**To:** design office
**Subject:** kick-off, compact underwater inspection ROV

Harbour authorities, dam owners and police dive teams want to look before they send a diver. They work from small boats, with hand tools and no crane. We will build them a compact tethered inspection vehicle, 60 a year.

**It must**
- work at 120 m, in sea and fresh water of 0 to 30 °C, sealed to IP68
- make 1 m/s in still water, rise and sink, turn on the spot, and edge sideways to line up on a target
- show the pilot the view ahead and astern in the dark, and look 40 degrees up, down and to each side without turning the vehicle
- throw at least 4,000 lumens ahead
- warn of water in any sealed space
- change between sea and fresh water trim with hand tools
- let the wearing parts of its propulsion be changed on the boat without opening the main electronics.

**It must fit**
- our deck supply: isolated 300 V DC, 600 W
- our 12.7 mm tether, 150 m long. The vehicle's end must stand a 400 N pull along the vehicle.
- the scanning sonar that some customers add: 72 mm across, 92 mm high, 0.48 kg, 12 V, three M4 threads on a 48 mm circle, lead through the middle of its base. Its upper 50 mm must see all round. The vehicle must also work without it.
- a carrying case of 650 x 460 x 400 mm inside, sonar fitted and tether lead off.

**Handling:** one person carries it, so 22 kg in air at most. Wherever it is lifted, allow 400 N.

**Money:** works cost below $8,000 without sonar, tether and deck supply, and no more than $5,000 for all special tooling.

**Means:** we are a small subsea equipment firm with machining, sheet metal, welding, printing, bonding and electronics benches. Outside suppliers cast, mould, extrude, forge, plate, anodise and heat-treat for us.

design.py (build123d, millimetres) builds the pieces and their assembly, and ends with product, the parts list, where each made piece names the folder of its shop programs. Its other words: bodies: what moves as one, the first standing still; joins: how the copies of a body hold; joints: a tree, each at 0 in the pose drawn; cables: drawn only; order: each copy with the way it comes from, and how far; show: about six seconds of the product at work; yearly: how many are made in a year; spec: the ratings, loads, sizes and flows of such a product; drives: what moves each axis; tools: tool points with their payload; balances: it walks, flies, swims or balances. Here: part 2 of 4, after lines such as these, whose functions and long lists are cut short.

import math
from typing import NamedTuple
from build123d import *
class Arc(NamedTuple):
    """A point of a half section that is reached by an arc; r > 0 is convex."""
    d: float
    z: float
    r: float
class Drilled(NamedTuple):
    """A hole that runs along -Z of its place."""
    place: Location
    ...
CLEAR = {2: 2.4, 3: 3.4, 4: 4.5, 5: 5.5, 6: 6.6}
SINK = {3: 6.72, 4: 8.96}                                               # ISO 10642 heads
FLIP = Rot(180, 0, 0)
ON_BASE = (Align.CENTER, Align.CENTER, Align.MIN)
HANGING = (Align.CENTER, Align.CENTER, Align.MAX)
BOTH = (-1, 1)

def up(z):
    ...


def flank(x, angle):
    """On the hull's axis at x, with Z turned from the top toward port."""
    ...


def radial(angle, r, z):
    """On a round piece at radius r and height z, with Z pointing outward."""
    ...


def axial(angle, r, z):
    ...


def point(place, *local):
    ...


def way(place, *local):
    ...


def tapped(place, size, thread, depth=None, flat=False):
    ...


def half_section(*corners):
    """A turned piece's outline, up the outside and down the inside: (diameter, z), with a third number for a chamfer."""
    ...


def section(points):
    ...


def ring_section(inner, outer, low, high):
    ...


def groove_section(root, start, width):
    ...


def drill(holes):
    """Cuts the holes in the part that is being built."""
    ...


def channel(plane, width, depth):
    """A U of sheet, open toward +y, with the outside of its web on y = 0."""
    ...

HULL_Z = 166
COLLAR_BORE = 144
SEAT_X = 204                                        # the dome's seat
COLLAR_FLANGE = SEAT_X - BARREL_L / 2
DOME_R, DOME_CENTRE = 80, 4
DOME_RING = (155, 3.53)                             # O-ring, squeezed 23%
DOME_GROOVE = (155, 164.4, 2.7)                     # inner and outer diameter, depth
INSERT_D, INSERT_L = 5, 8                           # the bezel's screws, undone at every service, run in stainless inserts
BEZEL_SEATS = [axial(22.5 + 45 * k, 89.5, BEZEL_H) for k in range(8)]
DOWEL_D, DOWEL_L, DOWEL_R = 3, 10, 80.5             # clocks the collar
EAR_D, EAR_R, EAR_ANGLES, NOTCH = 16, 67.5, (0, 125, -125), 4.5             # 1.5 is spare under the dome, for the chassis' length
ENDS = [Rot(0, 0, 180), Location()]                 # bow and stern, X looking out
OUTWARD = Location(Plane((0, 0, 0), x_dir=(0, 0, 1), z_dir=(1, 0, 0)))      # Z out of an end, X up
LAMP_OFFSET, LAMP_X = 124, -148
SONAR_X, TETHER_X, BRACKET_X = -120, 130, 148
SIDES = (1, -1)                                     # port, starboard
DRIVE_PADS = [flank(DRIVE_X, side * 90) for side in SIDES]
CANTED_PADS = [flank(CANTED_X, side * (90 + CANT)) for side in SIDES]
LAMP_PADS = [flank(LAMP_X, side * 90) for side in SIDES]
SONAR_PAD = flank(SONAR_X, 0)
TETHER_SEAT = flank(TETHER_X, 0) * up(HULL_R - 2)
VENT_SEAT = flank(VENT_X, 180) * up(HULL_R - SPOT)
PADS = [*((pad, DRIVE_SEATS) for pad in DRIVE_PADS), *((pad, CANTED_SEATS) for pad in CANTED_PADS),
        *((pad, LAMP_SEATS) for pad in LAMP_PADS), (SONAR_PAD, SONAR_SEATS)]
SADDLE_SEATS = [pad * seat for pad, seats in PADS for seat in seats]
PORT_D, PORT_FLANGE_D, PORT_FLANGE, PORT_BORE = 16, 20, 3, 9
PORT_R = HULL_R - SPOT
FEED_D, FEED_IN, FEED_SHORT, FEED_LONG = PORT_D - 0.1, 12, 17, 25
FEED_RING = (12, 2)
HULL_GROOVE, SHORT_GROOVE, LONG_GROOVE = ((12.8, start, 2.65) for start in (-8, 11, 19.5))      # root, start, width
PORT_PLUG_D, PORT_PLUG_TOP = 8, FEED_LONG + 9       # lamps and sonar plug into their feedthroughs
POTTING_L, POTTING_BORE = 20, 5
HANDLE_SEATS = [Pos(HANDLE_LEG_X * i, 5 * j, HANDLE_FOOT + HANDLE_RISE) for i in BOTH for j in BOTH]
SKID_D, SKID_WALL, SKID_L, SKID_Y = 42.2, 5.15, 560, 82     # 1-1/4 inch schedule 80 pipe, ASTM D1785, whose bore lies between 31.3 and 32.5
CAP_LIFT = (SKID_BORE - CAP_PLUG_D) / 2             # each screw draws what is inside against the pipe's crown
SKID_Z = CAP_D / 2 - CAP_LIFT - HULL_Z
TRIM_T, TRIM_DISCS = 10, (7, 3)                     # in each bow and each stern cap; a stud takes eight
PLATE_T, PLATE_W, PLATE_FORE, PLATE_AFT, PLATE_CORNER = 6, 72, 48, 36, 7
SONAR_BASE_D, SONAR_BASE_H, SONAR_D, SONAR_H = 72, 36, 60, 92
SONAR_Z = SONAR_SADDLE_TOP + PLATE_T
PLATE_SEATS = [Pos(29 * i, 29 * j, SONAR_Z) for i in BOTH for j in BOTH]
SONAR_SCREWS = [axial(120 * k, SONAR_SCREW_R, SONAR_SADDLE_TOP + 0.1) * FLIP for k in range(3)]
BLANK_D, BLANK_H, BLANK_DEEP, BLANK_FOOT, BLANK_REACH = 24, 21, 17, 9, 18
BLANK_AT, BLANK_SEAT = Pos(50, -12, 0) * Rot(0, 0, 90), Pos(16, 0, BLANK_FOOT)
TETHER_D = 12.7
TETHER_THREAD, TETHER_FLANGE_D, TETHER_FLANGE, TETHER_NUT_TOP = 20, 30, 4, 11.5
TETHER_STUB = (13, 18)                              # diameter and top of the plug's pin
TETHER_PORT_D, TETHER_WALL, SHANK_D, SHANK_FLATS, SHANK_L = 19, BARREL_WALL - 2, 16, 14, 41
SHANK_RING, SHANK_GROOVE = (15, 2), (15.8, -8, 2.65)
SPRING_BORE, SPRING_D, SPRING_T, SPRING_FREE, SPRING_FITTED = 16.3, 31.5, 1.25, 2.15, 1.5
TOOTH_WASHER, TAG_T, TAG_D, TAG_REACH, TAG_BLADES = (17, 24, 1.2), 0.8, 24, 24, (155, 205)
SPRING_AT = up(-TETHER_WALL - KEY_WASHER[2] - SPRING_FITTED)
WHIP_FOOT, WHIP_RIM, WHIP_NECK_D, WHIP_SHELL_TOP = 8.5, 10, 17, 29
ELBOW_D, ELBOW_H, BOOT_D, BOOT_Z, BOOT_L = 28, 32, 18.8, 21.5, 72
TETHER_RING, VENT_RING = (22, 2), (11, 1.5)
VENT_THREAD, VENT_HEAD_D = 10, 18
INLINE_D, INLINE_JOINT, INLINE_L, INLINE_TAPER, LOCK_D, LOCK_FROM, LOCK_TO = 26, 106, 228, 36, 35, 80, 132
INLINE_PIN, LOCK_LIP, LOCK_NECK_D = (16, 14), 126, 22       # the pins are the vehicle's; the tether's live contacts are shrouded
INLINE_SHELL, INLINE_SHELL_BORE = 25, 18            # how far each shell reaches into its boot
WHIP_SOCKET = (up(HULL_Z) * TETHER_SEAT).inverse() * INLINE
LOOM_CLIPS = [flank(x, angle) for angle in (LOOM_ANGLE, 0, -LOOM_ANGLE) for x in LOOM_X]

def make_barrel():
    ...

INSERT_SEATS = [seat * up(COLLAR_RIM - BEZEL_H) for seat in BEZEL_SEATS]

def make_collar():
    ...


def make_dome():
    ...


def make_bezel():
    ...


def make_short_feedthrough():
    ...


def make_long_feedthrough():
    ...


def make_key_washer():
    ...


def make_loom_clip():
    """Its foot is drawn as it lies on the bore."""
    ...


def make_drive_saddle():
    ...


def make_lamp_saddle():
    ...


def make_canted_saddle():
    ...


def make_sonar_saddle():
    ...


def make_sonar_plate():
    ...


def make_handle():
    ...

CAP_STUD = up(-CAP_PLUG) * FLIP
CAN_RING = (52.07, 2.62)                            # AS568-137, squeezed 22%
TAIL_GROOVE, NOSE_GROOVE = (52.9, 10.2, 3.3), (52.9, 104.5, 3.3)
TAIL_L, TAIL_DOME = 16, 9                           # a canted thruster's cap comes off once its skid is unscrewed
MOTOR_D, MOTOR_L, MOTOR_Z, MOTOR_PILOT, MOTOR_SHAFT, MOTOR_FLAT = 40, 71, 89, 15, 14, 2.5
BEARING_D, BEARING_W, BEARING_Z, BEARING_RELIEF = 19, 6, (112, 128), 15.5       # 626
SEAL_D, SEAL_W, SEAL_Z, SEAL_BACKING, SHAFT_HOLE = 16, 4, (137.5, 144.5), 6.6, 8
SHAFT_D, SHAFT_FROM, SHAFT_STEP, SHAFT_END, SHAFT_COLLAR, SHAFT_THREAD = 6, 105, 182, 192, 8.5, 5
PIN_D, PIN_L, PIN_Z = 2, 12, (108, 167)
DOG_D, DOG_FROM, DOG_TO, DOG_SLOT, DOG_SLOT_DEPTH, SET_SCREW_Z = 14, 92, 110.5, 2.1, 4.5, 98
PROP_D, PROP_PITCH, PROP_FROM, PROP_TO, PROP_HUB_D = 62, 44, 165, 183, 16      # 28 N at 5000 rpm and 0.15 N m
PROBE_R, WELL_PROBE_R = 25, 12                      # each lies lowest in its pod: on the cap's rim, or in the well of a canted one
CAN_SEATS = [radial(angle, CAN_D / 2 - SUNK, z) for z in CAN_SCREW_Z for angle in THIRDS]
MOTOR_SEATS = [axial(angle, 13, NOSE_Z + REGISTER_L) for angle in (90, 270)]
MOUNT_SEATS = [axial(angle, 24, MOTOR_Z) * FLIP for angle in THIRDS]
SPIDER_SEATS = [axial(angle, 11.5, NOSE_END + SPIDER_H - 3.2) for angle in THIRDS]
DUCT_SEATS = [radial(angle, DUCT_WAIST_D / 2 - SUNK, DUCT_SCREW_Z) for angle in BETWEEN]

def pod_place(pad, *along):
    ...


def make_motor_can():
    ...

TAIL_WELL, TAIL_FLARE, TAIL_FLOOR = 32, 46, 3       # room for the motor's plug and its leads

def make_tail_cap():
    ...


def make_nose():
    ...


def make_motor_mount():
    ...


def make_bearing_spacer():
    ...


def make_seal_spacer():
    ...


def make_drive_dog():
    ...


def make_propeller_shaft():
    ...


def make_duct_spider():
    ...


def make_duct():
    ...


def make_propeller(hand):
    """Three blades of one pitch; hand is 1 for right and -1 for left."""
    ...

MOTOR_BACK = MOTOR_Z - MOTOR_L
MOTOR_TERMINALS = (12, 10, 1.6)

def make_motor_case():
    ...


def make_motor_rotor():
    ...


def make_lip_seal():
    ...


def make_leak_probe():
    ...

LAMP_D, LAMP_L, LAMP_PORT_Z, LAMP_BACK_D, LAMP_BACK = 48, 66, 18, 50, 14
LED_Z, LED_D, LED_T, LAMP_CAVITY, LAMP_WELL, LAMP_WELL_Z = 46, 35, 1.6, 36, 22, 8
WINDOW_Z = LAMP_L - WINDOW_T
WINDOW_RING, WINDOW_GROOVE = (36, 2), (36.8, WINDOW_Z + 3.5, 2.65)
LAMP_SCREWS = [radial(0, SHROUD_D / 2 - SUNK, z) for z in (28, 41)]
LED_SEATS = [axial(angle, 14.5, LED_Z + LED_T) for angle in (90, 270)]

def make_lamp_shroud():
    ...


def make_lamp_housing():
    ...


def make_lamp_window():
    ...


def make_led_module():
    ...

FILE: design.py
def make_reflector():
    foot, mouth = LED_Z + LED_T, LAMP_CAVITY - 0.3
    with BuildPart() as reflector:
        revolve(section(half_section((13.4, foot), (15.4, foot), (21, foot + 3), (mouth, WINDOW_Z - 1), (mouth, WINDOW_Z), (mouth - 1.4, WINDOW_Z),
                                     (19, foot + 3.4))), Axis.Z)
    return reflector.part


# ---------------------------------------------------------------- chassis

SHEET, BEND_R, DISC_T = 2, 2, 3
SPACER_L, SPACER_AF = 45, 5.5
RING_X = SEAT_X - NOTCH
DISC_X = RING_X - SPACER_L - DISC_T                 # the discs' inner faces
DISC_D, RING_BORE, RING_OPEN = COLLAR_BORE - 1, 127, 60
DISC_WINDOW_D, DISC_WINDOWS = 40, [(20, 38 * j) for j in BOTH]
TRAY_TOP, TRAY_W, TRAY_LIP, TRAY_END_W, TRAY_END_H, TRAY_CORNER = -36, 100, 15, 90, 26, 10      # its lips slide on the bore, 2.9 under their place
TRAY_LEAD = 6
TRAY_SLOT_X, TRAY_SLOT = 13, (30, 64, 8)
DISC_FACE = OUTWARD * up(DISC_X + DISC_T)           # X up, Z out of the end
DISC_SEATS = [Pos(-29, 40 * j, 0) for j in BOTH]     # a key reaches these past the camera head
PILOT_D, PILOT_FULL, PILOT_L, PILOT_TIP, PILOT_SHANK = 10, 3, 13, 2.5, 6       # two cones lift the tray's free end until the screws meet their nuts
PILOT_SEATS = [Pos(-21, 24 * j, -DISC_T) * FLIP for j in BOTH]
HEAD_SEATS = [Pos(z, 0, SHEET) for z in (18, -6)]
SPACER_SPOTS = [axial(angle, EAR_R, 0) for angle in EAR_ANGLES]
CLINCH_D, STANDOFF_L, BOARD_T = 4.2, 10, 1.6
EARTH_AT = Pos(-16, 41, TRAY_TOP)
EARTH_T, EARTH_BLADE = 0.8, (8, 10)                 # the blade's distance and height
EDGE_LIP, EDGE_WALL = 3, 1.5                        # rubber round the openings that leads pass
BOARD_Z = TRAY_TOP - SHEET + STANDOFF_L
CONVERTER, CONVERTER_X = (110, 62, 17), -70
CONVERTER_AT = Pos(CONVERTER_X, 0, TRAY_TOP - SHEET)
CONVERTER_SEATS = [Pos(48 * i, 25 * j, SHEET) for i in BOTH for j in BOTH]
TERMINAL_L, TERMINAL_Z = 9, -10
# The converter's base, the tray and a cooler lie on each other in thermal paste. The fan blows down into the fins, and out along the wall.
COOLER_BASE, COOLER_AT = (60, 84, 3), Pos(-56, 0, TRAY_TOP)
FINS, FIN_T, FIN_H, FIN_PITCH, FAN_W, FAN_H = 11, 1.2, 19, 6, 50, 10
FAN_Z = COOLER_BASE[2] + FIN_H
COOLER_SEATS = [Pos(22 * i, 37 * j, COOLER_BASE[2]) for i in BOTH for j in BOTH]
CLINCH_SPOTS = [*(end * DISC_FACE * seat * up(-DISC_T - SHEET) * FLIP for end in ENDS for seat in DISC_SEATS),
                *(spot * up(-SHEET) * FLIP for spot in [EARTH_AT, *(COOLER_AT * seat * up(-COOLER_BASE[2]) for seat in COOLER_SEATS)])]
DESICCANT, DESICCANT_AT = (20, 60, 32), Pos(-52, 0, -DISC_T)        # on the stern disc: it comes out with the chassis
HULL_PROBE = Pos(-69, 0, -DISC_T) * FLIP            # at the foot of each disc: one is wet whichever end is down

# All that joins the chassis to the hull and to the front head is plugged into one panel, which faces the bow. Its foot shares the converter's front screws.
PANEL_X, PANEL_W, PANEL_TOP, PANEL_FOOT, PANEL_CORNER = -110, 100, 27, 16, 6
PANEL_SEATS = [CONVERTER_AT * seat * up(SHEET) for seat in CONVERTER_SEATS[:2]]
HOUSINGS = {"Pod": (24, 11), "Mains": (22, 9), "Signal": (24, 9), "Head": (21, 9)}          # each fits its own socket only; the two pod plugs are wired alike
PANEL_PLUGS = {"port pods": ("Pod", -33, 0), "starboard pods": ("Pod", 33, 0), "mains": ("Mains", 0, 0), "signal": ("Signal", -15, 17), "head": ("Head", 15, 17)}
SOCKET_MOUTH, SOCKET_BACK, PLUG_BACK, HOUSING_PLAY, BARB = 8, 14, 18, 0.2, 0.7            # from the panel's face
PANEL_SPOTS = {name: Location(Plane((PANEL_X, y, z), x_dir=(0, -1 if z else 1, 0), z_dir=(-1, 0, 0)))        # the lower row's latches point down
               for name, (_, y, z) in PANEL_PLUGS.items()}

# The control board stands over the drivers, on spacers in their outer holes, with its inlet toward the bow.
BOARDS_X, DRIVER_Y, HOLE_X, HOLE_Y, BOARD_SPACER = 86, 22.5, 49, 16, 30
DRIVER_SIZE, DRIVERS_AT = (108, 44), [Pos(BOARDS_X, -DRIVER_Y * side, BOARD_Z) for side in SIDES]
DRIVER_HOLES = [(HOLE_X * i, HOLE_Y * j) for i in BOTH for j in BOTH]
CONTROL_SIZE, CONTROL_AT = (120, 88), Pos(BOARDS_X, 0, BOARD_Z + BOARD_T + BOARD_SPACER) * Rot(0, 0, 180)
CONTROL_HOLES = [(HOLE_X * i, (DRIVER_Y + HOLE_Y) * j) for i in BOTH for j in BOTH]
BOARD_CORNER, BOARD_HOLE_D, POWER_PIN_D = 3, 3.2, 1.7
INNER_SPOTS, OUTER_SPOTS = ([Pos(BOARDS_X + HOLE_X * i, y * j, BOARD_Z) for i in BOTH for j in BOTH] for y in (DRIVER_Y - HOLE_Y, DRIVER_Y + HOLE_Y))
BOARD_SPOTS = INNER_SPOTS + OUTER_SPOTS
BOARD_SEATS = [*(spot * up(BOARD_T) for spot in INNER_SPOTS), *(spot * up(2 * BOARD_T + BOARD_SPACER) for spot in OUTER_SPOTS)]

# Keyed JST sockets with their plugs: (family, ways), x, y. Sockets of one size have one job and one order of pins.
VH2, VH3 = ("VH", 2), ("VH", 3)                     # a motor; the supply, on the outer pins
XH2, XH3, XH4, XH5, XH7, XH8, XH12, XH14 = (("XH", ways) for ways in (2, 3, 4, 5, 7, 8, 12, 14))
SOCKET = {"VH": (3.96, 3.9, 8.5, 16.5), "XH": (2.5, 4.9, 5.75, 9.8)}    # pitch, length over the end pins, width, mated height
CONTROL_SOCKETS = {
    "port leaks": (XH3, 37, 38), "port driver": (XH8, 18, 38), "rear head": (XH14, -22, 38),
    "starboard leaks": (XH3, 37, -38), "starboard driver": (XH8, 18, -38), "front head": (XH12, -22, -38),
    "tether": (XH7, 46, 26), "sonar": (XH4, 52, 10), "supply": (VH3, 52, -18), "cooler": (XH5, 50, -28)}
DRIVER_SOCKETS = {"supply": (VH3, -47, 0), "lamp": (XH2, -39, -16), "canted motor": (VH2, -12, -15.5), "drive motor": (VH2, 14, -15.5), "control": (XH8, -14, 17)}

MOTOR_SOCKET = Location(Plane((8, 0, MOTOR_BACK - MOTOR_TERMINALS[2] - SOCKET["VH"][2] / 2), x_dir=(0, 1, 0), z_dir=(-1, 0, 0)))     # under the tail cap

TRAY_HOLES = [*(Drilled(spot * up(TRAY_TOP - BOARD_Z), CLINCH_D, SHEET + 1) for spot in BOARD_SPOTS),
              *(Drilled(spot * up(-SHEET) * FLIP, CLINCH_D, SHEET + 1) for spot in CLINCH_SPOTS),
              *(Drilled(end * DISC_FACE * seat * FLIP, PILOT_D + 0.2, SHEET + 1) for end in ENDS for seat in PILOT_SEATS),
              *(Drilled(CONVERTER_AT * seat, CLEAR[3], SHEET + 1) for seat in CONVERTER_SEATS)]


def make_tray():
    with BuildPart() as tray:
        extrude(channel(Plane((0, 0, TRAY_TOP), x_dir=(0, -1, 0), z_dir=(1, 0, 0)), TRAY_W, TRAY_LIP), amount=DISC_X - TRAY_CORNER, both=True)
        chamfer(tray.edges().filter_by(Axis.Y).group_by(Axis.Z)[0], TRAY_LEAD)
        extrude(channel(Plane.XZ.shift_origin((0, 0, TRAY_TOP - SHEET)), 2 * DISC_X, TRAY_END_H), amount=TRAY_END_W / 2, both=True)
        with BuildSketch(Plane.XY.offset(TRAY_TOP)):
            with Locations((TRAY_SLOT_X, 0)):
                RectangleRounded(*TRAY_SLOT)
        extrude(amount=-SHEET, mode=Mode.SUBTRACT)
        drill(TRAY_HOLES)
    return tray.part


def panel_window(name):
    """A socket's opening: its middle and its size."""
    kind, y, z = PANEL_PLUGS[name]
    return (y, z), [size + 2 * HOUSING_PLAY for size in HOUSINGS[kind]]


def make_plug_panel():
    corner = BEND_R + SHEET
    with BuildPart() as panel:
        with BuildSketch(Plane.XZ):
            with Locations((PANEL_X + SHEET, TRAY_TOP)):
                Rectangle(PANEL_FOOT + SHEET, PANEL_TOP - TRAY_TOP, align=(Align.MAX, Align.MIN))
            with Locations((PANEL_X, TRAY_TOP + SHEET)):
                Rectangle(PANEL_FOOT, PANEL_TOP - TRAY_TOP, align=(Align.MAX, Align.MIN), mode=Mode.SUBTRACT)
            fillet(vertices().sort_by_distance((PANEL_X, TRAY_TOP + SHEET))[0], BEND_R)
            fillet(vertices().sort_by_distance((PANEL_X + SHEET, TRAY_TOP))[0], corner)
        extrude(amount=PANEL_W / 2, both=True)
        fillet(panel.edges().filter_by(Axis.X).group_by(Axis.Z)[-1] + panel.edges().filter_by(Axis.Z).group_by(Axis.X)[0], PANEL_CORNER)
        with BuildSketch(Plane.YZ.offset(PANEL_X)):
            for middle, size in map(panel_window, PANEL_PLUGS):
                with Locations(middle):
                    Rectangle(*size)
        extrude(amount=SHEET, mode=Mode.SUBTRACT)
        drill([Drilled(seat, CLEAR[3], SHEET + 1) for seat in PANEL_SEATS])
    return panel.part


def make_panel_socket(kind):
    """Its flange lies on z = 0. Two springy ears snap behind the panel, and a ramp takes the plug's latch."""
    length, width = HOUSINGS[kind]
    end, top, catch = length / 2, width / 2, SOCKET_MOUTH / 2
    with BuildPart() as socket:
        Box(length, width, SOCKET_MOUTH, align=ON_BASE)
        Box(length + 4, width, 1.5, align=ON_BASE)
        Box(length - 4, width, SOCKET_BACK, align=HANGING)
        with BuildSketch(Plane.XZ):
            Polygon((end - 2, -SOCKET_BACK), (end, -SOCKET_BACK), (end, -SHEET - 5), (end + BARB, -SHEET - 0.5), (end + BARB, -SHEET), (end, -SHEET), (end, -0.5),
                    (end - 1, -0.5), (end - 1, 2 - SOCKET_BACK), (end - 2, 2 - SOCKET_BACK), align=None)
            mirror(about=Plane.YZ)
        extrude(amount=top - 2, both=True)
        with BuildSketch(Plane.YZ):
            Polygon((top, catch), (top + BARB, catch), (top + BARB, catch + 0.5), (top, SOCKET_MOUTH - 1), align=None)
        extrude(amount=2, both=True)
        with Locations(up(1)):
            Box(length - 2, width - 2, SOCKET_MOUTH, align=ON_BASE, mode=Mode.SUBTRACT)
    return socket.part


def make_panel_plug(kind):
    length, width = HOUSINGS[kind]
    top, catch = width / 2, SOCKET_MOUTH / 2
    with BuildPart() as plug:
        with Locations(up(SOCKET_MOUTH)):
            Box(length, width, PLUG_BACK - SOCKET_MOUTH, align=ON_BASE)
            Box(length - 2 - HOUSING_PLAY, width - 2 - HOUSING_PLAY, SOCKET_MOUTH - 1.5, align=HANGING)
        with BuildSketch(Plane.YZ):
            Polygon((top + 1, 2), (top + 2, 2), (top + 2, PLUG_BACK), (top + 1, PLUG_BACK), (top + 1, PLUG_BACK - 3), (top, PLUG_BACK - 3), (top, PLUG_BACK - 5),
                    (top + 1, PLUG_BACK - 5), (top + 1, catch), (top + 0.1, catch), (top + 0.1, catch - 0.5), align=None)
        extrude(amount=2, both=True)
    return plug.part


DISC_HOLES = [*(tapped(spot, 3, DISC_T + 1.5) for spot in [*SPACER_SPOTS, *(seat * up(-SHEET) for seat in HEAD_SEATS), BLANK_AT * BLANK_SEAT * up(-BLANK_FOOT)]),
              *(Drilled(seat * up(-DISC_T) * FLIP, PILOT_SHANK, DISC_T + 1.5, ream=True) for seat in PILOT_SEATS)]


def disc_sketch():
    with BuildSketch() as sketch:
        Circle(DISC_D / 2)
        with Locations(*DISC_WINDOWS):
            Circle(DISC_WINDOW_D / 2, mode=Mode.SUBTRACT)
        with Locations(*DISC_SEATS):
            Circle(CLEAR[3] / 2, mode=Mode.SUBTRACT)
    return sketch.sketch


def make_end_disc():
    with BuildPart() as disc:
        extrude(disc_sketch(), amount=-DISC_T)
        drill(DISC_HOLES)
    return disc.part


PILOT_PIN = half_section((0, -DISC_T), (PILOT_SHANK + 0.04, -DISC_T, 0.3), (PILOT_SHANK + 0.04, 0), (PILOT_D, 0), (PILOT_D, PILOT_FULL),
                         (PILOT_TIP, PILOT_L), (0, PILOT_L))


def make_pilot_pin():
    with BuildPart() as pin:
        revolve(section(PILOT_PIN), Axis.Z)
    return pin.part


def chassis_ring_sketch():
    """A horseshoe, open under the pan servo, whose ears lie in the collar's notches."""
    with BuildSketch() as sketch:
        Circle(DISC_D / 2)
        Circle(RING_BORE / 2, mode=Mode.SUBTRACT)
        Rectangle(DISC_D, RING_OPEN, align=(Align.MAX, Align.CENTER), mode=Mode.SUBTRACT)
        with Locations(*SPACER_SPOTS):
            Circle(EAR_D / 2)
            Circle(CLEAR[3] / 2, mode=Mode.SUBTRACT)
    return sketch.sketch


def make_chassis_ring():
    with BuildPart() as ring:
        extrude(chassis_ring_sketch(), amount=DISC_T)
    return ring.part


def make_board(size, holes, table):
    with BuildPart() as board:
        with BuildSketch():
            RectangleRounded(*size, BOARD_CORNER)
            with Locations(*holes):
                Circle(BOARD_HOLE_D / 2, mode=Mode.SUBTRACT)
            with Locations(*((x + SOCKET["VH"][0] * (pin - (ways - 1) / 2), y) for (family, ways), x, y in table.values() if family == "VH" for pin in range(ways))):
                Circle(POWER_PIN_D / 2, mode=Mode.SUBTRACT)
        extrude(amount=BOARD_T)
    return board.part


def make_control_board():
    return make_board(CONTROL_SIZE, CONTROL_HOLES, CONTROL_SOCKETS)


def make_driver_board():
    return make_board(DRIVER_SIZE, DRIVER_HOLES, DRIVER_SOCKETS)


def make_socket(family, ways):
    pitch, extra, width, height = SOCKET[family]
    length = pitch * (ways - 1) + extra
    with BuildPart() as socket:
        Box(length, width, 0.7 * height, align=ON_BASE)
        Box(length - 0.8, width - 1.6, height, align=ON_BASE)
        with Locations((0, -width / 2 + 0.8, 0)):
            Box(pitch, 1.6, 0.9 * height, align=ON_BASE)
    return socket.part


CONVERTER_TAPS = [tapped(seat * up(-SHEET), 3, 6) for seat in CONVERTER_SEATS]


def make_converter():
    with BuildPart() as converter:
        Box(*CONVERTER, align=HANGING)
        fillet(converter.edges().filter_by(Axis.Z), 3)
        with Locations((CONVERTER[0] / 2, 0, TERMINAL_Z)):
            Box(2 * TERMINAL_L, CONVERTER[1] - 8, 11)
        drill(CONVERTER_TAPS)
    return converter.part


def make_cooler():
    with BuildPart() as cooler:
        Box(*COOLER_BASE, align=ON_BASE)
        with GridLocations(0, FIN_PITCH, 1, FINS):
            Box(COOLER_BASE[0], FIN_T, FAN_Z, align=ON_BASE)
        with BuildSketch(Plane.XY.offset(FAN_Z)):
            RectangleRounded(FAN_W, FAN_W, 4)
            Circle(FAN_W / 2 - 1.5, mode=Mode.SUBTRACT)
            Circle(FAN_W / 4)
        extrude(amount=FAN_H)
        with BuildSketch(Plane.XY.offset(FAN_Z + FAN_H)):
            Circle(0.38 * FAN_W)
            Circle(0.35 * FAN_W, mode=Mode.SUBTRACT)
            for angle in (45, 135):
                Rectangle(FAN_W, 1.5, rotation=angle)
        extrude(amount=-1)
        drill([Drilled(seat, CLEAR[3], COOLER_BASE[2] + 1) for seat in COOLER_SEATS])
    return cooler.part


def make_clinch_nut():
    with BuildPart() as nut:
        revolve(section(half_section((3, -0.9), (CLINCH_D, -0.9), (CLINCH_D, 0), (6.3, 0), (6.3, 1.5), (3, 1.5))), Axis.Z)
    return nut.part


def make_earth_tab():
    reach, height = EARTH_BLADE
    with BuildPart() as tab:
        with BuildSketch():
            SlotCenterPoint((reach / 2, 0), (reach, 0), 6.3)
            with Locations((reach + EARTH_T / 2, 0)):
                Rectangle(reach, reach, align=(Align.MIN, Align.CENTER), mode=Mode.SUBTRACT)
            Circle(CLEAR[3] / 2, mode=Mode.SUBTRACT)
        extrude(amount=EARTH_T)
        with Locations((reach, 0, 0)):
            Box(EARTH_T, 6.3, height, align=ON_BASE)
    return tab.part


def make_grommet():
    hole, low = DISC_WINDOW_D, -DISC_T - EDGE_WALL
    with BuildPart() as grommet:
        revolve(section(half_section((hole - 4 * EDGE_WALL, low, 0.8), (hole + 2 * EDGE_LIP, low, 0.8), (hole + 2 * EDGE_LIP, -DISC_T), (hole, -DISC_T), (hole, 0),
                                     (hole + 2 * EDGE_LIP, 0), (hole + 2 * EDGE_LIP, EDGE_WALL, 0.8), (hole - 4 * EDGE_WALL, EDGE_WALL, 0.8))), Axis.Z)
    return grommet.part


def make_edge_trim():
    with BuildPart() as trim:
        for lip, beyond in ((0, 0), (EDGE_LIP, EDGE_WALL), (EDGE_LIP, -EDGE_WALL)):
            with BuildSketch(Plane.XY.offset(-SHEET if beyond < 0 else 0)):
                RectangleRounded(TRAY_SLOT[0] + 2 * lip, TRAY_SLOT[1] + 2 * lip, TRAY_SLOT[2] + lip)
                RectangleRounded(TRAY_SLOT[0] - 2 * EDGE_WALL, TRAY_SLOT[1] - 2 * EDGE_WALL, TRAY_SLOT[2] - EDGE_WALL, mode=Mode.SUBTRACT)
            extrude(amount=beyond or -SHEET)
    return trim.part


def make_desiccant():
    with BuildPart() as pack:
        Box(*DESICCANT, align=HANGING)
        fillet(pack.edges().filter_by(Axis.Z), 6)
    return pack.part


def make_spacer(across, length, size, stud):
    """A hexagon spacer that stands on z = 0, with its stud below and a tapped hole on top."""
    with BuildPart() as spacer:
        with BuildSketch():
            RegularPolygon(across / 2, 6, major_radius=False)
        extrude(amount=length)
        Cylinder(size / 2, stud, align=HANGING)
        drill([tapped(up(length), size, 7)])
    return spacer.part


# ---------------------------------------------------------------- camera head
# The origin is the dome's centre, X looks out and Z is up.

HEAD_X = SEAT_X + DOME_CENTRE
SWING = 45
SERVO_L, SERVO_W, SERVO_NOSE, SERVO_BELOW, SERVO_ABOVE, SERVO_TAB, SERVO_TAB_T = 29, 13, 7, 21.5, 5.5, 5, 2.5
SERVO_MID = SERVO_NOSE - SERVO_L / 2
SERVO_WINDOW = (SERVO_L + 0.4, SERVO_W + 0.4, 1.6)
SERVO_SEATS = [Pos(SERVO_MID + 17.5 * i, 0, -SERVO_TAB_T) * FLIP for i in BOTH]
SPLINE_D, HORN_D, HORN_T, HORN_FACE = 5.8, 20, 2, 12.5
HORN_SEATS = [Pos(0, 7 * j, HORN_FACE - HORN_T) * FLIP for j in BOTH]
BUSH_D, BUSH_L, BUSH_FLANGE_D, BUSH_FLANGE, PIVOT_D, PIVOT_L, PIVOT_PLAY = 4.5, 4.25, 7.5, 0.75, 3, 6, 0.6
PIVOT_THREAD, PIVOT_STUD = 2, 3
CAMERA_W, CAMERA_BACK, CAMERA_FRONT, LENS_D, LENS_FRONT = 34, -14, 4, 20, 40
CRADLE_W, CRADLE_H, CRADLE_FRONT, CRADLE_CORNER, CRADLE_HOLE = 42, 30, 12, 8, 9
YOKE_H, YOKE_DEEP, YOKE_BAR, YOKE_CORNER = 64, 20, 4, 3.5
YOKE_SERVO_Y = CRADLE_W / 2 + HORN_FACE
YOKE_BUSH_Y = -CRADLE_W / 2 - PIVOT_PLAY - BUSH_FLANGE - YOKE_BAR
ARM_W, ARM_LOW_FRONT, ARM_TOP_FRONT, ARM_CORNER = 24, 15, 8, 7
ARM_BACK = DISC_X + DISC_T - HEAD_X
ARM_LOW, ARM_TOP = -YOKE_H / 2 - HORN_FACE, YOKE_H / 2 + PIVOT_PLAY + BUSH_FLANGE + SHEET
CLIP, CLIP_AT = (8, 8, 4), Pos(-5, 0, CAMERA_W / 2)
# The rear light lies close under the dome, outside a glare shield whose lip sweeps 1.5 from the acrylic: what the dome reflects falls on the shield's outside.
SHIELD_FROM, SHIELD_HUB_D, SHIELD_HUB_TO, SHIELD_THROAT, SHIELD_MOUTH, SHIELD_LIP_D, SHIELD_TO = 33, 28, 43.5, 18, 55, 57, 64.5
SHIELD_FLANGE_D, SHIELD_FLANGE, LIGHT_X = 70, 3.5, 57.5
SLEEVE_BORE, SLEEVE_D = 1.2, 3                      # the light's two leads pass the flange in rubber
LIGHT_D, LIGHT_BORE, LIGHT_HOLE_D, LIGHT_HOLE_R, LIGHT_HOLE_ANGLES, LIGHT_PAD_R = 73, SHIELD_LIP_D + 0.4, 2.2, 31.6, (60, 240), 32

PAN_SERVO = up(ARM_LOW)
TILT_SERVO = Location(Plane((0, YOKE_SERVO_Y, 0), x_dir=(0, 0, 1), z_dir=(0, -1, 0)))
PAN_PIVOT = up(YOKE_H / 2)                          # Z points out through the bush
TILT_PIVOT = Pos(0, -CRADLE_W / 2, 0) * Rot(90, 0, 0)
CAMERA_SEATS = [Pos(CAMERA_BACK - SHEET, 0, 11 * j) * Rot(0, -90, 0) for j in BOTH]
SHIELD_AT = Location(Plane.YZ)                      # Z along the lens
SHIELD_SCREW = radial(90, SHIELD_HUB_D / 2, LENS_FRONT - 3)
LIGHT_SPOTS = [axial(angle, LIGHT_HOLE_R, LIGHT_X) for angle in LIGHT_HOLE_ANGLES]
SLEEVE_SPOTS = [Pos(LIGHT_PAD_R * j, 0, LIGHT_X) for j in BOTH]

ARM_HOLES = [Drilled(up(ARM_TOP), BUSH_D, SHEET + 1, ream=True), *(tapped(PAN_SERVO * seat * up(-SERVO_TAB_T), 2, SHEET + 1) for seat in SERVO_SEATS)]


def make_head_bracket():
    middle = Plane((ARM_BACK, 0, (ARM_TOP + ARM_LOW) / 2), x_dir=(0, 0, 1), z_dir=(0, 1, 0))
    with BuildPart() as bracket:
        extrude(channel(middle, ARM_TOP - ARM_LOW, ARM_LOW_FRONT - ARM_BACK), amount=ARM_W / 2, both=True)
        with Locations((ARM_TOP_FRONT, 0, 0)):
            Box(ARM_W, ARM_W, YOKE_H, align=(Align.MIN, Align.CENTER, Align.MIN), mode=Mode.SUBTRACT)
        fillet([edge for edge in bracket.edges().filter_by(Axis.Z) if edge.center().X > 0], ARM_CORNER)
        with BuildSketch(Plane.XY.offset(ARM_LOW)):
            with Locations((SERVO_MID, 0)):
                RectangleRounded(*SERVO_WINDOW)
        extrude(amount=SHEET, mode=Mode.SUBTRACT)
        drill(ARM_HOLES + [Drilled(Pos(-HEAD_X, 0, 0) * DISC_FACE * seat, CLEAR[3], SHEET + 1) for seat in HEAD_SEATS])
    return bracket.part


YOKE_HOLES = [
    tapped(PAN_PIVOT, PIVOT_THREAD, YOKE_BAR + 1.5), *(tapped(PAN_SERVO * seat * up(-HORN_T), 2, YOKE_BAR + 1) for seat in HORN_SEATS),
    *(tapped(TILT_SERVO * seat * up(-SERVO_TAB_T), 2, YOKE_BAR + 1.5) for seat in SERVO_SEATS),
    Drilled(TILT_PIVOT * up(PIVOT_PLAY + BUSH_FLANGE + YOKE_BAR), BUSH_D, YOKE_BAR + 1, ream=True)]


def yoke_sketch():
    with BuildSketch(Plane.YZ) as sketch:
        with Locations(((YOKE_SERVO_Y + YOKE_BUSH_Y) / 2, 0)):
            RectangleRounded(YOKE_SERVO_Y - YOKE_BUSH_Y, YOKE_H, YOKE_CORNER)
            RectangleRounded(YOKE_SERVO_Y - YOKE_BUSH_Y - 2 * YOKE_BAR, YOKE_H - 2 * YOKE_BAR, YOKE_CORNER, mode=Mode.SUBTRACT)
    return sketch.sketch


def make_yoke():
    with BuildPart() as yoke:
        extrude(yoke_sketch(), amount=YOKE_DEEP / 2, both=True)
        with BuildSketch(Plane(TILT_SERVO)):
            with Locations((SERVO_MID, 0)):
                RectangleRounded(*SERVO_WINDOW)
        extrude(amount=YOKE_BAR + 1, mode=Mode.SUBTRACT)
        drill(YOKE_HOLES)
    return yoke.part


CRADLE_TAPS = [tapped(TILT_PIVOT, PIVOT_THREAD, SHEET + 1), *(tapped(TILT_SERVO * seat * up(-HORN_T), 2, SHEET + 1) for seat in HORN_SEATS)]


def make_cradle():
    back = Plane((CAMERA_BACK - SHEET, 0, 0), x_dir=(0, -1, 0), z_dir=(0, 0, 1))
    with BuildPart() as cradle:
        extrude(channel(back, CRADLE_W, CRADLE_FRONT - CAMERA_BACK + SHEET), amount=CRADLE_H / 2, both=True)
        fillet([edge for edge in cradle.edges().filter_by(Axis.Y) if edge.center().X > 0], CRADLE_CORNER)
        drill([*CRADLE_TAPS, *(Drilled(seat, CLEAR[2], SHEET + 1) for seat in CAMERA_SEATS),
               Drilled(Pos(CAMERA_BACK - SHEET, 0, 0) * Rot(0, -90, 0), CRADLE_HOLE, SHEET + 1)])
    return cradle.part


GLARE_SHIELD = half_section(
    (LENS_D + 0.1, SHIELD_FROM, 0.5), (SHIELD_HUB_D, SHIELD_FROM, 1), (SHIELD_HUB_D, SHIELD_HUB_TO), (SHIELD_MOUTH - 3, LIGHT_X - SHIELD_FLANGE),
    (SHIELD_FLANGE_D, LIGHT_X - SHIELD_FLANGE, 0.5), (SHIELD_FLANGE_D, LIGHT_X), (SHIELD_LIP_D, LIGHT_X), (SHIELD_LIP_D, SHIELD_TO, 0.3), (SHIELD_MOUTH, SHIELD_TO),
    (SHIELD_MOUTH, LIGHT_X), (SHIELD_THROAT, LENS_FRONT + 1), (SHIELD_THROAT, LENS_FRONT), (LENS_D + 0.1, LENS_FRONT))
SHIELD_HOLES = [tapped(SHIELD_SCREW, 3, 5.5), *(tapped(spot, 2, SHIELD_FLANGE + 1) for spot in LIGHT_SPOTS),
                *(Drilled(spot, SLEEVE_D, SHIELD_FLANGE + 1) for spot in SLEEVE_SPOTS)]


def make_glare_shield():
    with BuildPart() as shield:
        revolve(section(GLARE_SHIELD), Axis.Z)
        drill(SHIELD_HOLES)
    return shield.part


def make_light_ring():
    with BuildPart() as board:
        with BuildSketch():
            Circle(LIGHT_D / 2)
            Circle(LIGHT_BORE / 2, mode=Mode.SUBTRACT)
            with PolarLocations(LIGHT_HOLE_R, len(LIGHT_HOLE_ANGLES), start_angle=LIGHT_HOLE_ANGLES[0]):
                Circle(LIGHT_HOLE_D / 2, mode=Mode.SUBTRACT)
        extrude(amount=BOARD_T)
    return board.part


def make_cable_clip():
    with BuildPart() as clip:
        Box(*CLIP, align=ON_BASE)
        with BuildSketch(Plane.YZ.shift_origin((0, 0, CLIP[2] / 2))):
            SlotOverall(2.2, 1.1)
        extrude(amount=CLIP[0], both=True, mode=Mode.SUBTRACT)
    return clip.part


CAMERA_TAPS = [tapped(seat * up(-SHEET), 2, 4.5) for seat in CAMERA_SEATS]


def make_camera():
    with BuildPart() as camera:
        with BuildSketch(Plane.YZ.offset(CAMERA_BACK)):
            RectangleRounded(CAMERA_W, CAMERA_W, 3)
        extrude(amount=CAMERA_FRONT - CAMERA_BACK)
        with BuildSketch(Plane.YZ):
            Circle(LENS_D / 2)
        extrude(amount=LENS_FRONT)
        chamfer(camera.edges().group_by(Axis.X)[-1], 0.8)
        with BuildSketch(Plane.YZ.offset(LENS_FRONT)):
            Circle(LENS_D / 2 - 2)
        extrude(amount=-2, taper=40, mode=Mode.SUBTRACT)
        drill(CAMERA_TAPS)
    return camera.part


def make_servo_case():
    """The face of its tabs lies on z = 0, and its output points along +Z."""
    with BuildPart() as case:
        with BuildSketch(Plane.XY.offset(-SERVO_BELOW)):
            with Locations((SERVO_MID, 0)):
                RectangleRounded(SERVO_L, SERVO_W, 2)
        extrude(amount=SERVO_BELOW + SERVO_ABOVE)
        with BuildSketch():
            with Locations((SERVO_MID, 0)):
                RectangleRounded(SERVO_L + 2 * SERVO_TAB + 1, SERVO_W - 1, 1)
        extrude(amount=-SERVO_TAB_T)
        Cylinder(5, SERVO_ABOVE + 2.5, align=ON_BASE)
        drill([Drilled(up(SERVO_ABOVE + 2.5), SPLINE_D + 0.1, 6, flat=True), *(Drilled(seat, CLEAR[2], SERVO_TAB_T + 1) for seat in SERVO_SEATS)])
    return case.part


def make_servo_output():
    with BuildPart() as output:
        revolve(section(half_section((0, 2.1), (SPLINE_D, 2.1), (SPLINE_D, HORN_FACE - 1, 0.3), (0, HORN_FACE - 1))), Axis.Z)
    return output.part


def make_servo_horn():
    with BuildPart() as horn:
        revolve(section(half_section((SPLINE_D, HORN_FACE - 4), (9, HORN_FACE - 4), (9, HORN_FACE - HORN_T), (HORN_D, HORN_FACE - HORN_T), (HORN_D, HORN_FACE),
                                     (2.2, HORN_FACE), (2.2, HORN_FACE - 1), (SPLINE_D, HORN_FACE - 1))), Axis.Z)
        drill([Drilled(seat, 2.2, HORN_T + 1) for seat in HORN_SEATS])
    return horn.part


def make_pivot_bush():
    top = PIVOT_PLAY + BUSH_FLANGE
    with BuildPart() as bush:
        revolve(section(half_section((PIVOT_D + 0.04, PIVOT_PLAY), (BUSH_FLANGE_D, PIVOT_PLAY), (BUSH_FLANGE_D, top), (BUSH_D + 0.03, top),
                                     (BUSH_D + 0.03, top + BUSH_L, 0.3), (PIVOT_D + 0.04, top + BUSH_L))), Axis.Z)
    return bush.part


def make_pivot_screw():
    with BuildPart() as screw:
        revolve(section(half_section((0, -PIVOT_STUD), (PIVOT_THREAD, -PIVOT_STUD, 0.2), (PIVOT_THREAD, 0), (PIVOT_D, 0), (PIVOT_D, PIVOT_L), (5, PIVOT_L),
                                     (5, PIVOT_L + 2, 0.2), (0, PIVOT_L + 2))), Axis.Z)
        extrude(hex_socket(1.5, PIVOT_L + 2), amount=-1.2, mode=Mode.SUBTRACT)
    return screw.part


# ---------------------------------------------------------------- bought fittings and standard parts

SONAR_TAPS = [tapped(seat * up(0.1 - PLATE_T), 4, 10) for seat in SONAR_SCREWS]
SONAR_PORT = 26


def make_sonar():
    waist, top = SONAR_Z + SONAR_BASE_H, SONAR_Z + SONAR_H
    with BuildPart() as sonar:
        revolve(section(half_section(
            (PORT_D, SONAR_Z, 1), (SONAR_D + 4, SONAR_Z), (SONAR_D + 4, SONAR_Z + 5), (SONAR_BASE_D, SONAR_Z + 6), (SONAR_BASE_D, waist - 6), (SONAR_D + 1, waist),
            (SONAR_D, top - 16), (SONAR_D - 1, top - 15), (SONAR_D - 1, top - 6), Arc(SONAR_D - 13, top, 6), (0, top),
            (0, SONAR_Z + SONAR_PORT), (PORT_D, SONAR_Z + SONAR_PORT))), Axis.Z)
        drill(SONAR_TAPS)
    return sonar.part


def make_port_connector():
    """A keyed socket that is bonded in the feedthrough's mouth, with its plug."""
    foot, body = 2 - FEED_IN + POTTING_L, PORT_BORE - 0.04
    with BuildPart() as connector:
        revolve(section(half_section((0, foot), (body, foot, 0.4), (body, FEED_LONG), (body + 2, FEED_LONG), (body + 2, FEED_LONG + 1), (PORT_PLUG_D, FEED_LONG + 1),
                                     (PORT_PLUG_D, PORT_PLUG_TOP, 1.5), (0, PORT_PLUG_TOP))), Axis.Z)
    return connector.part

def make_tether_bulkhead():
    spigot, spigot_end = TETHER_PORT_D - 0.1, 0.5 - TETHER_WALL
    with BuildPart() as bulkhead:
        revolve(section(half_section((0, -SHANK_L), (SHANK_D, -SHANK_L, 1), (SHANK_D, spigot_end), (spigot, spigot_end, 0.8), (spigot, 0), (TETHER_FLANGE_D, 0),
                                     (TETHER_FLANGE_D, TETHER_FLANGE, 0.4), (TETHER_THREAD, TETHER_FLANGE), (TETHER_THREAD, WHIP_FOOT, 0.5),
                                     (TETHER_STUB[0], WHIP_FOOT), (*TETHER_STUB, 1), (0, TETHER_STUB[1]))), Axis.Z)
        revolve(ring_section(TETHER_RING[0], TETHER_RING[0] + 5.4, 0, 1.55), Axis.Z, mode=Mode.SUBTRACT)
        revolve(groove_section(*SHANK_GROOVE), Axis.Z, mode=Mode.SUBTRACT)
        with Locations(*(((SHANK_FLATS / 2 + 1) * i, 0, spigot_end) for i in BOTH)):
            Box(2, SHANK_D, SHANK_L, align=HANGING, mode=Mode.SUBTRACT)
    return bulkhead.part


def make_disc_spring():
    """As fitted: its inner edge bears on the nut, and its rim on the key washer."""
    rise, land = SPRING_FITTED - SPRING_T, 2
    with BuildPart() as spring:
        revolve(section(half_section((SPRING_BORE, 0), (SPRING_BORE + land, 0), (SPRING_D, rise), (SPRING_D, SPRING_FITTED), (SPRING_D - land, SPRING_FITTED),
                                     (SPRING_BORE, SPRING_T))), Axis.Z)
    return spring.part


def make_earth_tag():
    with BuildPart() as tag:
        with BuildSketch():
            Circle(TAG_D / 2)
            for angle in TAG_BLADES:
                Rectangle(TAG_REACH, 6.3, rotation=angle, align=(Align.MIN, Align.CENTER))
            Circle(SHANK_D / 2 + 0.1, mode=Mode.SUBTRACT)
        extrude(amount=TAG_T)
    return tag.part


def make_elbow_shell():
    rim = TETHER_THREAD - 0.4
    with BuildPart() as shell:
        revolve(section(half_section((TETHER_STUB[0], WHIP_FOOT), (rim, WHIP_FOOT), (rim, WHIP_RIM), (WHIP_NECK_D, WHIP_RIM), (WHIP_NECK_D, WHIP_SHELL_TOP, 1),
                                     (0, WHIP_SHELL_TOP), (0, TETHER_STUB[1]), TETHER_STUB)), Axis.Z)
    return shell.part


def make_pin_shell():
    pin_d, tip, back = INLINE_PIN[0], INLINE_JOINT + INLINE_PIN[1] - 1, LOCK_FROM - INLINE_SHELL
    with BuildPart() as shell:
        revolve(section(half_section((INLINE_SHELL_BORE, back), (LOCK_NECK_D, back), (LOCK_NECK_D, LOCK_FROM), (INLINE_D, LOCK_FROM), (INLINE_D, INLINE_JOINT),
                                     (pin_d, INLINE_JOINT), (pin_d, tip, 1), (0, tip), (0, INLINE_JOINT - 2), (INLINE_SHELL_BORE, INLINE_JOINT - 2))), Axis.Z)
    return shell.part


def make_socket_shell():
    pin_d, floor, back = INLINE_PIN[0], INLINE_JOINT + INLINE_PIN[1], LOCK_TO + INLINE_SHELL
    with BuildPart() as shell:
        revolve(section(half_section((pin_d, INLINE_JOINT, 0.5), (INLINE_D, INLINE_JOINT), (INLINE_D, LOCK_LIP), (LOCK_NECK_D, LOCK_LIP), (LOCK_NECK_D, back),
                                     (INLINE_SHELL_BORE, back), (INLINE_SHELL_BORE, floor + 2), (0, floor + 2), (0, floor), (pin_d, floor))), Axis.Z)
    return shell.part


def make_tether_whip():
    """A short lead, with the rubber that is moulded over the shells at its ends."""
    with BuildPart() as whip:
        revolve(section(half_section((0, TETHER_NUT_TOP), (ELBOW_D, TETHER_NUT_TOP), (ELBOW_D, ELBOW_H, 1), (0, ELBOW_H))), Axis.Z)
        with BuildSketch(Plane.YZ.shift_origin((0, 0, BOOT_Z))):
            Circle(BOOT_D / 2)
        extrude(amount=BOOT_L, taper=0.4)
        revolve(section(half_section((0, 0), (WHIP_NECK_D, 0), (WHIP_NECK_D, WHIP_SHELL_TOP, 1), (0, WHIP_SHELL_TOP))), Axis.Z, mode=Mode.SUBTRACT)
        with BuildLine() as lead:
            Spline((BOOT_L - 1, 0, BOOT_Z), point(WHIP_SOCKET, 0, 0, 1), tangents=[(1, 0, 0), way(WHIP_SOCKET, 0, 0, 1)])
        with BuildSketch(Plane.YZ.offset(BOOT_L - 1).shift_origin((BOOT_L - 1, 0, BOOT_Z))):
            Circle(TETHER_D / 2)
        sweep(path=lead.line)
        with BuildPart(mode=Mode.PRIVATE) as end:
            revolve(section(half_section((0, 0), (TETHER_D + 3, 0), (INLINE_D, INLINE_TAPER), (INLINE_D, LOCK_FROM), (INLINE_SHELL_BORE, LOCK_FROM),
                                         (INLINE_SHELL_BORE, INLINE_JOINT - 2), (0, INLINE_JOINT - 2))), Axis.Z)
            revolve(ring_section(INLINE_SHELL_BORE, LOCK_NECK_D, LOCK_FROM - INLINE_SHELL, LOCK_FROM), Axis.Z, mode=Mode.SUBTRACT)
        add(WHIP_SOCKET * end.part)
    return whip.part


def make_whip_nut():
    with BuildPart() as nut:
        revolve(section(half_section((TETHER_THREAD, TETHER_FLANGE), (TETHER_FLANGE_D, TETHER_FLANGE, 0.5), (TETHER_FLANGE_D, TETHER_NUT_TOP, 0.8),
                                     (WHIP_NECK_D + 0.2, TETHER_NUT_TOP), (WHIP_NECK_D + 0.2, WHIP_RIM), (TETHER_THREAD, WHIP_RIM))), Axis.Z)
        with PolarLocations(TETHER_FLANGE_D / 2 + 0.6, 16):
            Cylinder(1.2, TETHER_NUT_TOP, align=ON_BASE, mode=Mode.SUBTRACT)
    return nut.part


def make_tether_plug():
    floor = INLINE_JOINT + INLINE_PIN[1] + 2
    with BuildPart() as plug:
        revolve(section(half_section((0, floor), (INLINE_SHELL_BORE, floor), (INLINE_SHELL_BORE, LOCK_TO), (INLINE_D, LOCK_TO), (INLINE_D, INLINE_L - INLINE_TAPER),
                                     (TETHER_D + 3, INLINE_L), (0, INLINE_L))), Axis.Z)
        revolve(ring_section(INLINE_SHELL_BORE, LOCK_NECK_D, LOCK_TO, LOCK_TO + INLINE_SHELL), Axis.Z, mode=Mode.SUBTRACT)
    return plug.part


def make_locking_sleeve():
    with BuildPart() as sleeve:
        revolve(section(half_section((INLINE_D, LOCK_FROM), (LOCK_D, LOCK_FROM, 2), (LOCK_D, LOCK_TO, 2), (LOCK_NECK_D + 0.2, LOCK_TO),
                                     (LOCK_NECK_D + 0.2, LOCK_LIP), (INLINE_D, LOCK_LIP))), Axis.Z)
        with Locations(*(axial(30 * k, LOCK_D / 2 + 0.8, (LOCK_FROM + LOCK_TO) / 2) for k in range(12))):
            Cylinder(1.8, LOCK_TO - LOCK_FROM, mode=Mode.SUBTRACT)
    return sleeve.part


def make_vent_plug():
    with BuildPart() as plug:
        revolve(section(half_section((0, -11), (VENT_THREAD, -11, 0.7), (VENT_THREAD, 0), (VENT_HEAD_D, 0), (VENT_HEAD_D, 6, 0.8), (0, 6))), Axis.Z)
        revolve(ring_section(VENT_RING[0], VENT_RING[0] + 4.2, 0, 1.15), Axis.Z, mode=Mode.SUBTRACT)
        extrude(hex_socket(5, 6), amount=-4, mode=Mode.SUBTRACT)
    return plug.part


def make_tube(bore, outside, length):
    with BuildPart() as tube:
        revolve(ring_section(bore, outside, 0, length), Axis.Z)
    return tube.part


def make_collar_insert():
    with BuildPart() as insert:
        revolve(ring_section(4, INSERT_D, -INSERT_L, 0), Axis.Z)
    return insert.part


def make_o_ring(bore, cord):
    with BuildPart() as ring:
        Torus((bore + cord) / 2, cord / 2)
    return ring.part


def hex_socket(across, z):
    with BuildSketch(Plane.XY.offset(z)) as sketch:
        RegularPolygon(across / 2, 6, major_radius=False)
    return sketch.sketch


HEADS = {"ISO4762": {2: (3.8, 2, 1.5), 3: (5.5, 3, 2.5), 4: (7, 4, 3), 5: (8.5, 5, 4)},       # diameter, height, key
         "ISO7380": {3: (5.7, 1.65, 2), 4: (7.6, 2.2, 2.5), 6: (10.5, 3.3, 4)},
         "ISO10642": {3: (SINK[3], 0, 2), 4: (SINK[4], 0, 2.5)}, "ISO4026": {3: (3, 0, 1.5)}}


def make_screw(name):
    standard, sizes = name.split(" M")
    d, length = map(int, sizes.split("x"))
    across, high, key = HEADS[standard][d]
    head = {"ISO4762": [(d, 0), (across, 0), (across, high, 0.08 * d)],
            "ISO7380": [(d, 0), (across, 0), (across, 0.15 * high), Arc(1.3 * key, high, 0.6 * across)],
            "ISO10642": [(d, (d - across) / 2), (across, 0)], "ISO4026": [(d, 0)]}[standard]
    with BuildPart() as screw:
        revolve(section(half_section((0, -length), (d, -length, 0.1 * d), *head, (0, high))), Axis.Z)
        extrude(hex_socket(key, high), amount=-0.4 * d, mode=Mode.SUBTRACT)
    return screw.part


def make_nut(size, across, hexagon, height=None):
    """With a height over its hexagon's, it has a nylon collar."""
    with BuildPart() as nut:
        extrude(hex_socket(across, 0), amount=hexagon)
        Cylinder(across / 2 - 0.3, height or hexagon, align=ON_BASE)
        Cylinder(size / 2, height or hexagon, align=ON_BASE, mode=Mode.SUBTRACT)
    return nut.part


def make_dowel(d, length, foot=0):
    with BuildPart() as dowel:
        revolve(section(half_section((0, foot), (d, foot, 0.1 * d), (d, foot + length, 0.1 * d), (0, foot + length))), Axis.Z)
    return dowel.part


# ---------------------------------------------------------------- where everything stands

HULL = up(HULL_Z)
DOME_SEATS = [HULL * end * OUTWARD * up(SEAT_X) for end in ENDS]
DISCS = [HULL * end * DISC_FACE for end in ENDS]
HEADS_AT = [HULL * end * Pos(HEAD_X, 0, 0) for end in ENDS]
SERVOS = [head * servo for head in HEADS_AT for servo in (PAN_SERVO, TILT_SERVO)]
PIVOTS = [head * pivot for head in HEADS_AT for pivot in (PAN_PIVOT, TILT_PIVOT)]
POD_NAMES = ["port drive", "starboard drive", "port canted", "starboard canted"]
PODS = [*(HULL * pod_place(pad, 1, 0, 0) for pad in DRIVE_PADS), *(HULL * pod_place(pad, 0, side, 0) for pad, side in zip(CANTED_PADS, SIDES))]
LAMPS = [HULL * pad * Location(Plane((0, 0, LAMP_OFFSET), x_dir=(0, 0, 1), z_dir=(-1, 0, 0))) * up(-LAMP_PORT_Z) for pad in LAMP_PADS]
PORTS = [HULL * pad * up(PORT_R) for pad, _ in PADS]                # four thrusters, two lamps, the sonar
POD_GROOVES = 4 * [SHORT_GROOVE] + 3 * [LONG_GROOVE]
SKIDS = [HULL * Pos(0, SKID_Y * j, SKID_Z) for j in BOTH]
CAPS = [skid * end * OUTWARD * Pos(CAP_LIFT, 0, SKID_L / 2) for skid in SKIDS for end in ENDS]
STACKS = [(cap * CAP_STUD, count) for cap, count in zip(CAPS, TRIM_DISCS * 2)]
BULKHEAD = HULL * TETHER_SEAT
PROBES = [*(pod * axial(90 * side, PROBE_R, TAIL_L) for pod, side in zip(PODS, SIDES)), *(pod * Pos(WELL_PROBE_R, 0, TAIL_FLOOR) for pod in PODS[2:]),
          *(disc * HULL_PROBE for disc in DISCS)]
SHIELD = HEADS_AT[1] * SHIELD_AT
BOARDS = [("Control board-1", HULL * CONTROL_AT, CONTROL_SOCKETS), *((f"Driver board-{k + 1}", HULL * at, DRIVER_SOCKETS) for k, at in enumerate(DRIVERS_AT))]


def sockets(kind):
    """The board and the place of each socket of one kind."""
    return [(board, at * Pos(x, y, BOARD_T)) for board, at, table in BOARDS for this, x, y in table.values() if this == kind]


def on_panel(kind):
    return [HULL * PANEL_SPOTS[name] for name, (this, _, _) in PANEL_PLUGS.items() if this == kind]


def in_groove(groove):
    return up(groove[1] + groove[2] / 2)


def copies(piece, *places):
    """The piece at every combination of the places."""
    spots = [Location()]
    for group in places:
        spots = [spot * place for spot in spots for place in (group if isinstance(group, list) else [group])]
    return [spot * piece for spot in spots]


SCREWS = {
    "Bezel screw": "ISO7380 M4x16", "Saddle screw": "ISO7380 M4x16", "Plate screw": "ISO7380 M4x16", "Sonar screw": "ISO10642 M4x12",
    "Handle screw": "ISO4762 M4x40", "Bracket screw": "ISO7380 M4x16", "Skid screw": "ISO7380 M6x30", "Cap screw": "ISO4762 M5x12",
    "Can screw": "ISO10642 M3x12", "Motor screw": "ISO4762 M3x12", "Mount screw": "ISO4762 M3x10", "Spider screw": "ISO4762 M3x16",
    "Duct screw": "ISO10642 M3x10", "Set screw": "ISO4026 M3x4", "Lamp screw": "ISO10642 M3x10", "LED screw": "ISO7380 M3x6",
    "Board screw": "ISO7380 M3x6", "Converter screw": "ISO7380 M3x6", "Disc screw": "ISO7380 M3x8", "Ring screw": "ISO7380 M3x8",
    "Earth screw": "ISO7380 M3x6", "Head screw": "ISO7380 M3x6", "Panel screw": "ISO7380 M3x8", "Cooler screw": "ISO7380 M3x8",
    "Stowage screw": "ISO4762 M3x12", "Shield screw": "ISO4026 M3x4",
    "Servo screw": "ISO4762 M2x5", "Horn screw": "ISO4762 M2x5", "Camera screw": "ISO4762 M2x5", "Light screw": "ISO4762 M2x5"}
SOCKET_NAMES = {VH2: "Power socket", VH3: "Supply socket", XH2: "Two-way socket", XH3: "Three-way socket", XH4: "Four-way socket", XH5: "Five-way socket",
                XH7: "Seven-way socket", XH8: "Eight-way socket", XH12: "Twelve-way socket", XH14: "Fourteen-way socket"}

if __name__ == "__main__":
    screw = {name: make_screw(size) for name, size in SCREWS.items()}
    assembly = Compound(children=[
        HULL * make_barrel(),  # Barrel-1
        *copies(make_loom_clip(), HULL, LOOM_CLIPS),  # Loom clip
        *copies(make_dowel(DOWEL_D, DOWEL_L), DOME_SEATS, Pos(DOWEL_R, 0, -COLLAR_FLANGE - DOWEL_L / 2)),  # Collar dowel
        *copies(make_collar(), DOME_SEATS),  # Collar
        *copies(make_collar_insert(), DOME_SEATS, INSERT_SEATS),  # Collar insert
        *copies(make_o_ring(*DOME_RING), DOME_SEATS, up(-DOME_GROOVE[2] / 2)),  # Dome O-ring
        *copies(make_dome(), DOME_SEATS),  # Dome
        *copies(make_bezel(), DOME_SEATS),  # Bezel
        *copies(screw["Bezel screw"], DOME_SEATS, BEZEL_SEATS),  # Bezel screw
        HULL * VENT_SEAT * make_vent_plug(),  # Vent plug-1
        HULL * VENT_SEAT * up(0.58) * make_o_ring(*VENT_RING),  # Vent O-ring-1
        HULL * make_handle(),  # Handle-1
        *copies(screw["Handle screw"], HULL, HANDLE_SEATS),  # Handle screw
        *copies(make_drive_saddle(), HULL, DRIVE_PADS),  # Drive saddle
        *copies(make_canted_saddle(), HULL, CANTED_PADS),  # Canted saddle
        *copies(make_lamp_saddle(), HULL, LAMP_PADS),  # Lamp saddle
        HULL * SONAR_PAD * make_sonar_saddle(),  # Sonar saddle-1
        *copies(screw["Saddle screw"], HULL, SADDLE_SEATS),  # Saddle screw
        *copies(make_short_feedthrough(), PORTS[:4]),  # Short feedthrough
        *copies(make_long_feedthrough(), PORTS[4:]),  # Long feedthrough
        *copies(make_tube(POTTING_BORE, PORT_BORE - 0.04, POTTING_L), PORTS, up(2 - FEED_IN)),  # Potting
        *copies(make_port_connector(), PORTS[4:]),  # Port connector
        *copies(make_o_ring(*FEED_RING), [port * in_groove(groove) for port, top in zip(PORTS, POD_GROOVES) for groove in (HULL_GROOVE, top)]),  # Port O-ring
        *copies(make_motor_can(), PODS),  # Motor can
        *copies(make_tail_cap(), PODS),  # Tail cap
        *copies(make_nose(), PODS),  # Nose
        *copies(make_o_ring(*CAN_RING), PODS, [in_groove(TAIL_GROOVE), in_groove(NOSE_GROOVE)]),  # Can O-ring
        *copies(screw["Can screw"], PODS, CAN_SEATS),  # Can screw
        *copies(make_motor_case(), PODS),  # Motor case
        *copies(make_motor_rotor(), PODS),  # Motor rotor
        *copies(make_socket(*VH2), PODS, MOTOR_SOCKET),  # Motor socket
        *copies(make_motor_mount(), PODS),  # Motor mount
        *copies(screw["Motor screw"], PODS, MOTOR_SEATS),  # Motor screw
        *copies(screw["Mount screw"], PODS, MOUNT_SEATS),  # Mount screw
        *copies(make_drive_dog(), PODS),  # Drive dog
        *copies(screw["Set screw"], PODS, radial(0, MOTOR_FLAT + 4, SET_SCREW_Z)),  # Set screw
        *copies(make_propeller_shaft(), PODS),  # Propeller shaft
        *copies(make_dowel(PIN_D, PIN_L), PODS, [radial(90, -PIN_L / 2, z) for z in PIN_Z]),  # Drive pin
        *copies(make_tube(SHAFT_D, 10.2, BEARING_W), PODS, [up(z) for z in BEARING_Z]),  # Bearing inner ring
        *copies(make_tube(10.3, BEARING_D, BEARING_W), PODS, [up(z) for z in BEARING_Z]),  # Bearing outer ring
        *copies(make_bearing_spacer(), PODS),  # Bearing spacer
        *copies(make_lip_seal(), PODS, [up(z) for z in SEAL_Z]),  # Lip seal
        *copies(make_seal_spacer(), PODS),  # Seal spacer
        *copies(make_duct_spider(), PODS),  # Duct spider
        *copies(screw["Spider screw"], PODS, SPIDER_SEATS),  # Spider screw
        *copies(make_duct(), PODS),  # Duct
        *copies(screw["Duct screw"], PODS, DUCT_SEATS),  # Duct screw
        *copies(make_propeller(1), PODS[0::2]),  # Right propeller
        *copies(make_propeller(-1), PODS[1::2]),  # Left propeller
        *copies(make_tube(5.3, 10, 1), PODS, up(PROP_TO)),  # Propeller washer
        *copies(make_nut(SHAFT_THREAD, 8, 4.7, 6.2), PODS, up(PROP_TO + 1)),  # Propeller nut
        *copies(make_leak_probe(), PROBES),  # Leak probe
        *copies(make_lamp_shroud(), LAMPS),  # Lamp shroud
        *copies(make_lamp_housing(), LAMPS),  # Lamp housing
        *copies(screw["Lamp screw"], LAMPS, LAMP_SCREWS),  # Lamp screw
        *copies(make_led_module(), LAMPS),  # LED module
        *copies(screw["LED screw"], LAMPS, LED_SEATS),  # LED screw
        *copies(make_reflector(), LAMPS),  # Reflector
        *copies(make_lamp_window(), LAMPS),  # Lamp window
        *copies(make_o_ring(*WINDOW_RING), LAMPS, in_groove(WINDOW_GROOVE)),  # Window O-ring
        HULL * SONAR_PAD * make_sonar_plate(),  # Sonar plate-1
        HULL * SONAR_PAD * make_sonar(),  # Sonar-1
        *copies(screw["Sonar screw"], HULL * SONAR_PAD, SONAR_SCREWS),  # Sonar screw
        *copies(screw["Plate screw"], HULL * SONAR_PAD, PLATE_SEATS),  # Plate screw
        BULKHEAD * make_tether_bulkhead(),  # Tether bulkhead-1
        BULKHEAD * up(0.78) * make_o_ring(*TETHER_RING),  # Tether O-ring-1
        BULKHEAD * in_groove(SHANK_GROOVE) * make_o_ring(*SHANK_RING),  # Shank O-ring-1
        HULL * flank(TETHER_X, 0) * make_key_washer(),  # Key washer-1
        BULKHEAD * SPRING_AT * make_disc_spring(),  # Disc spring-1
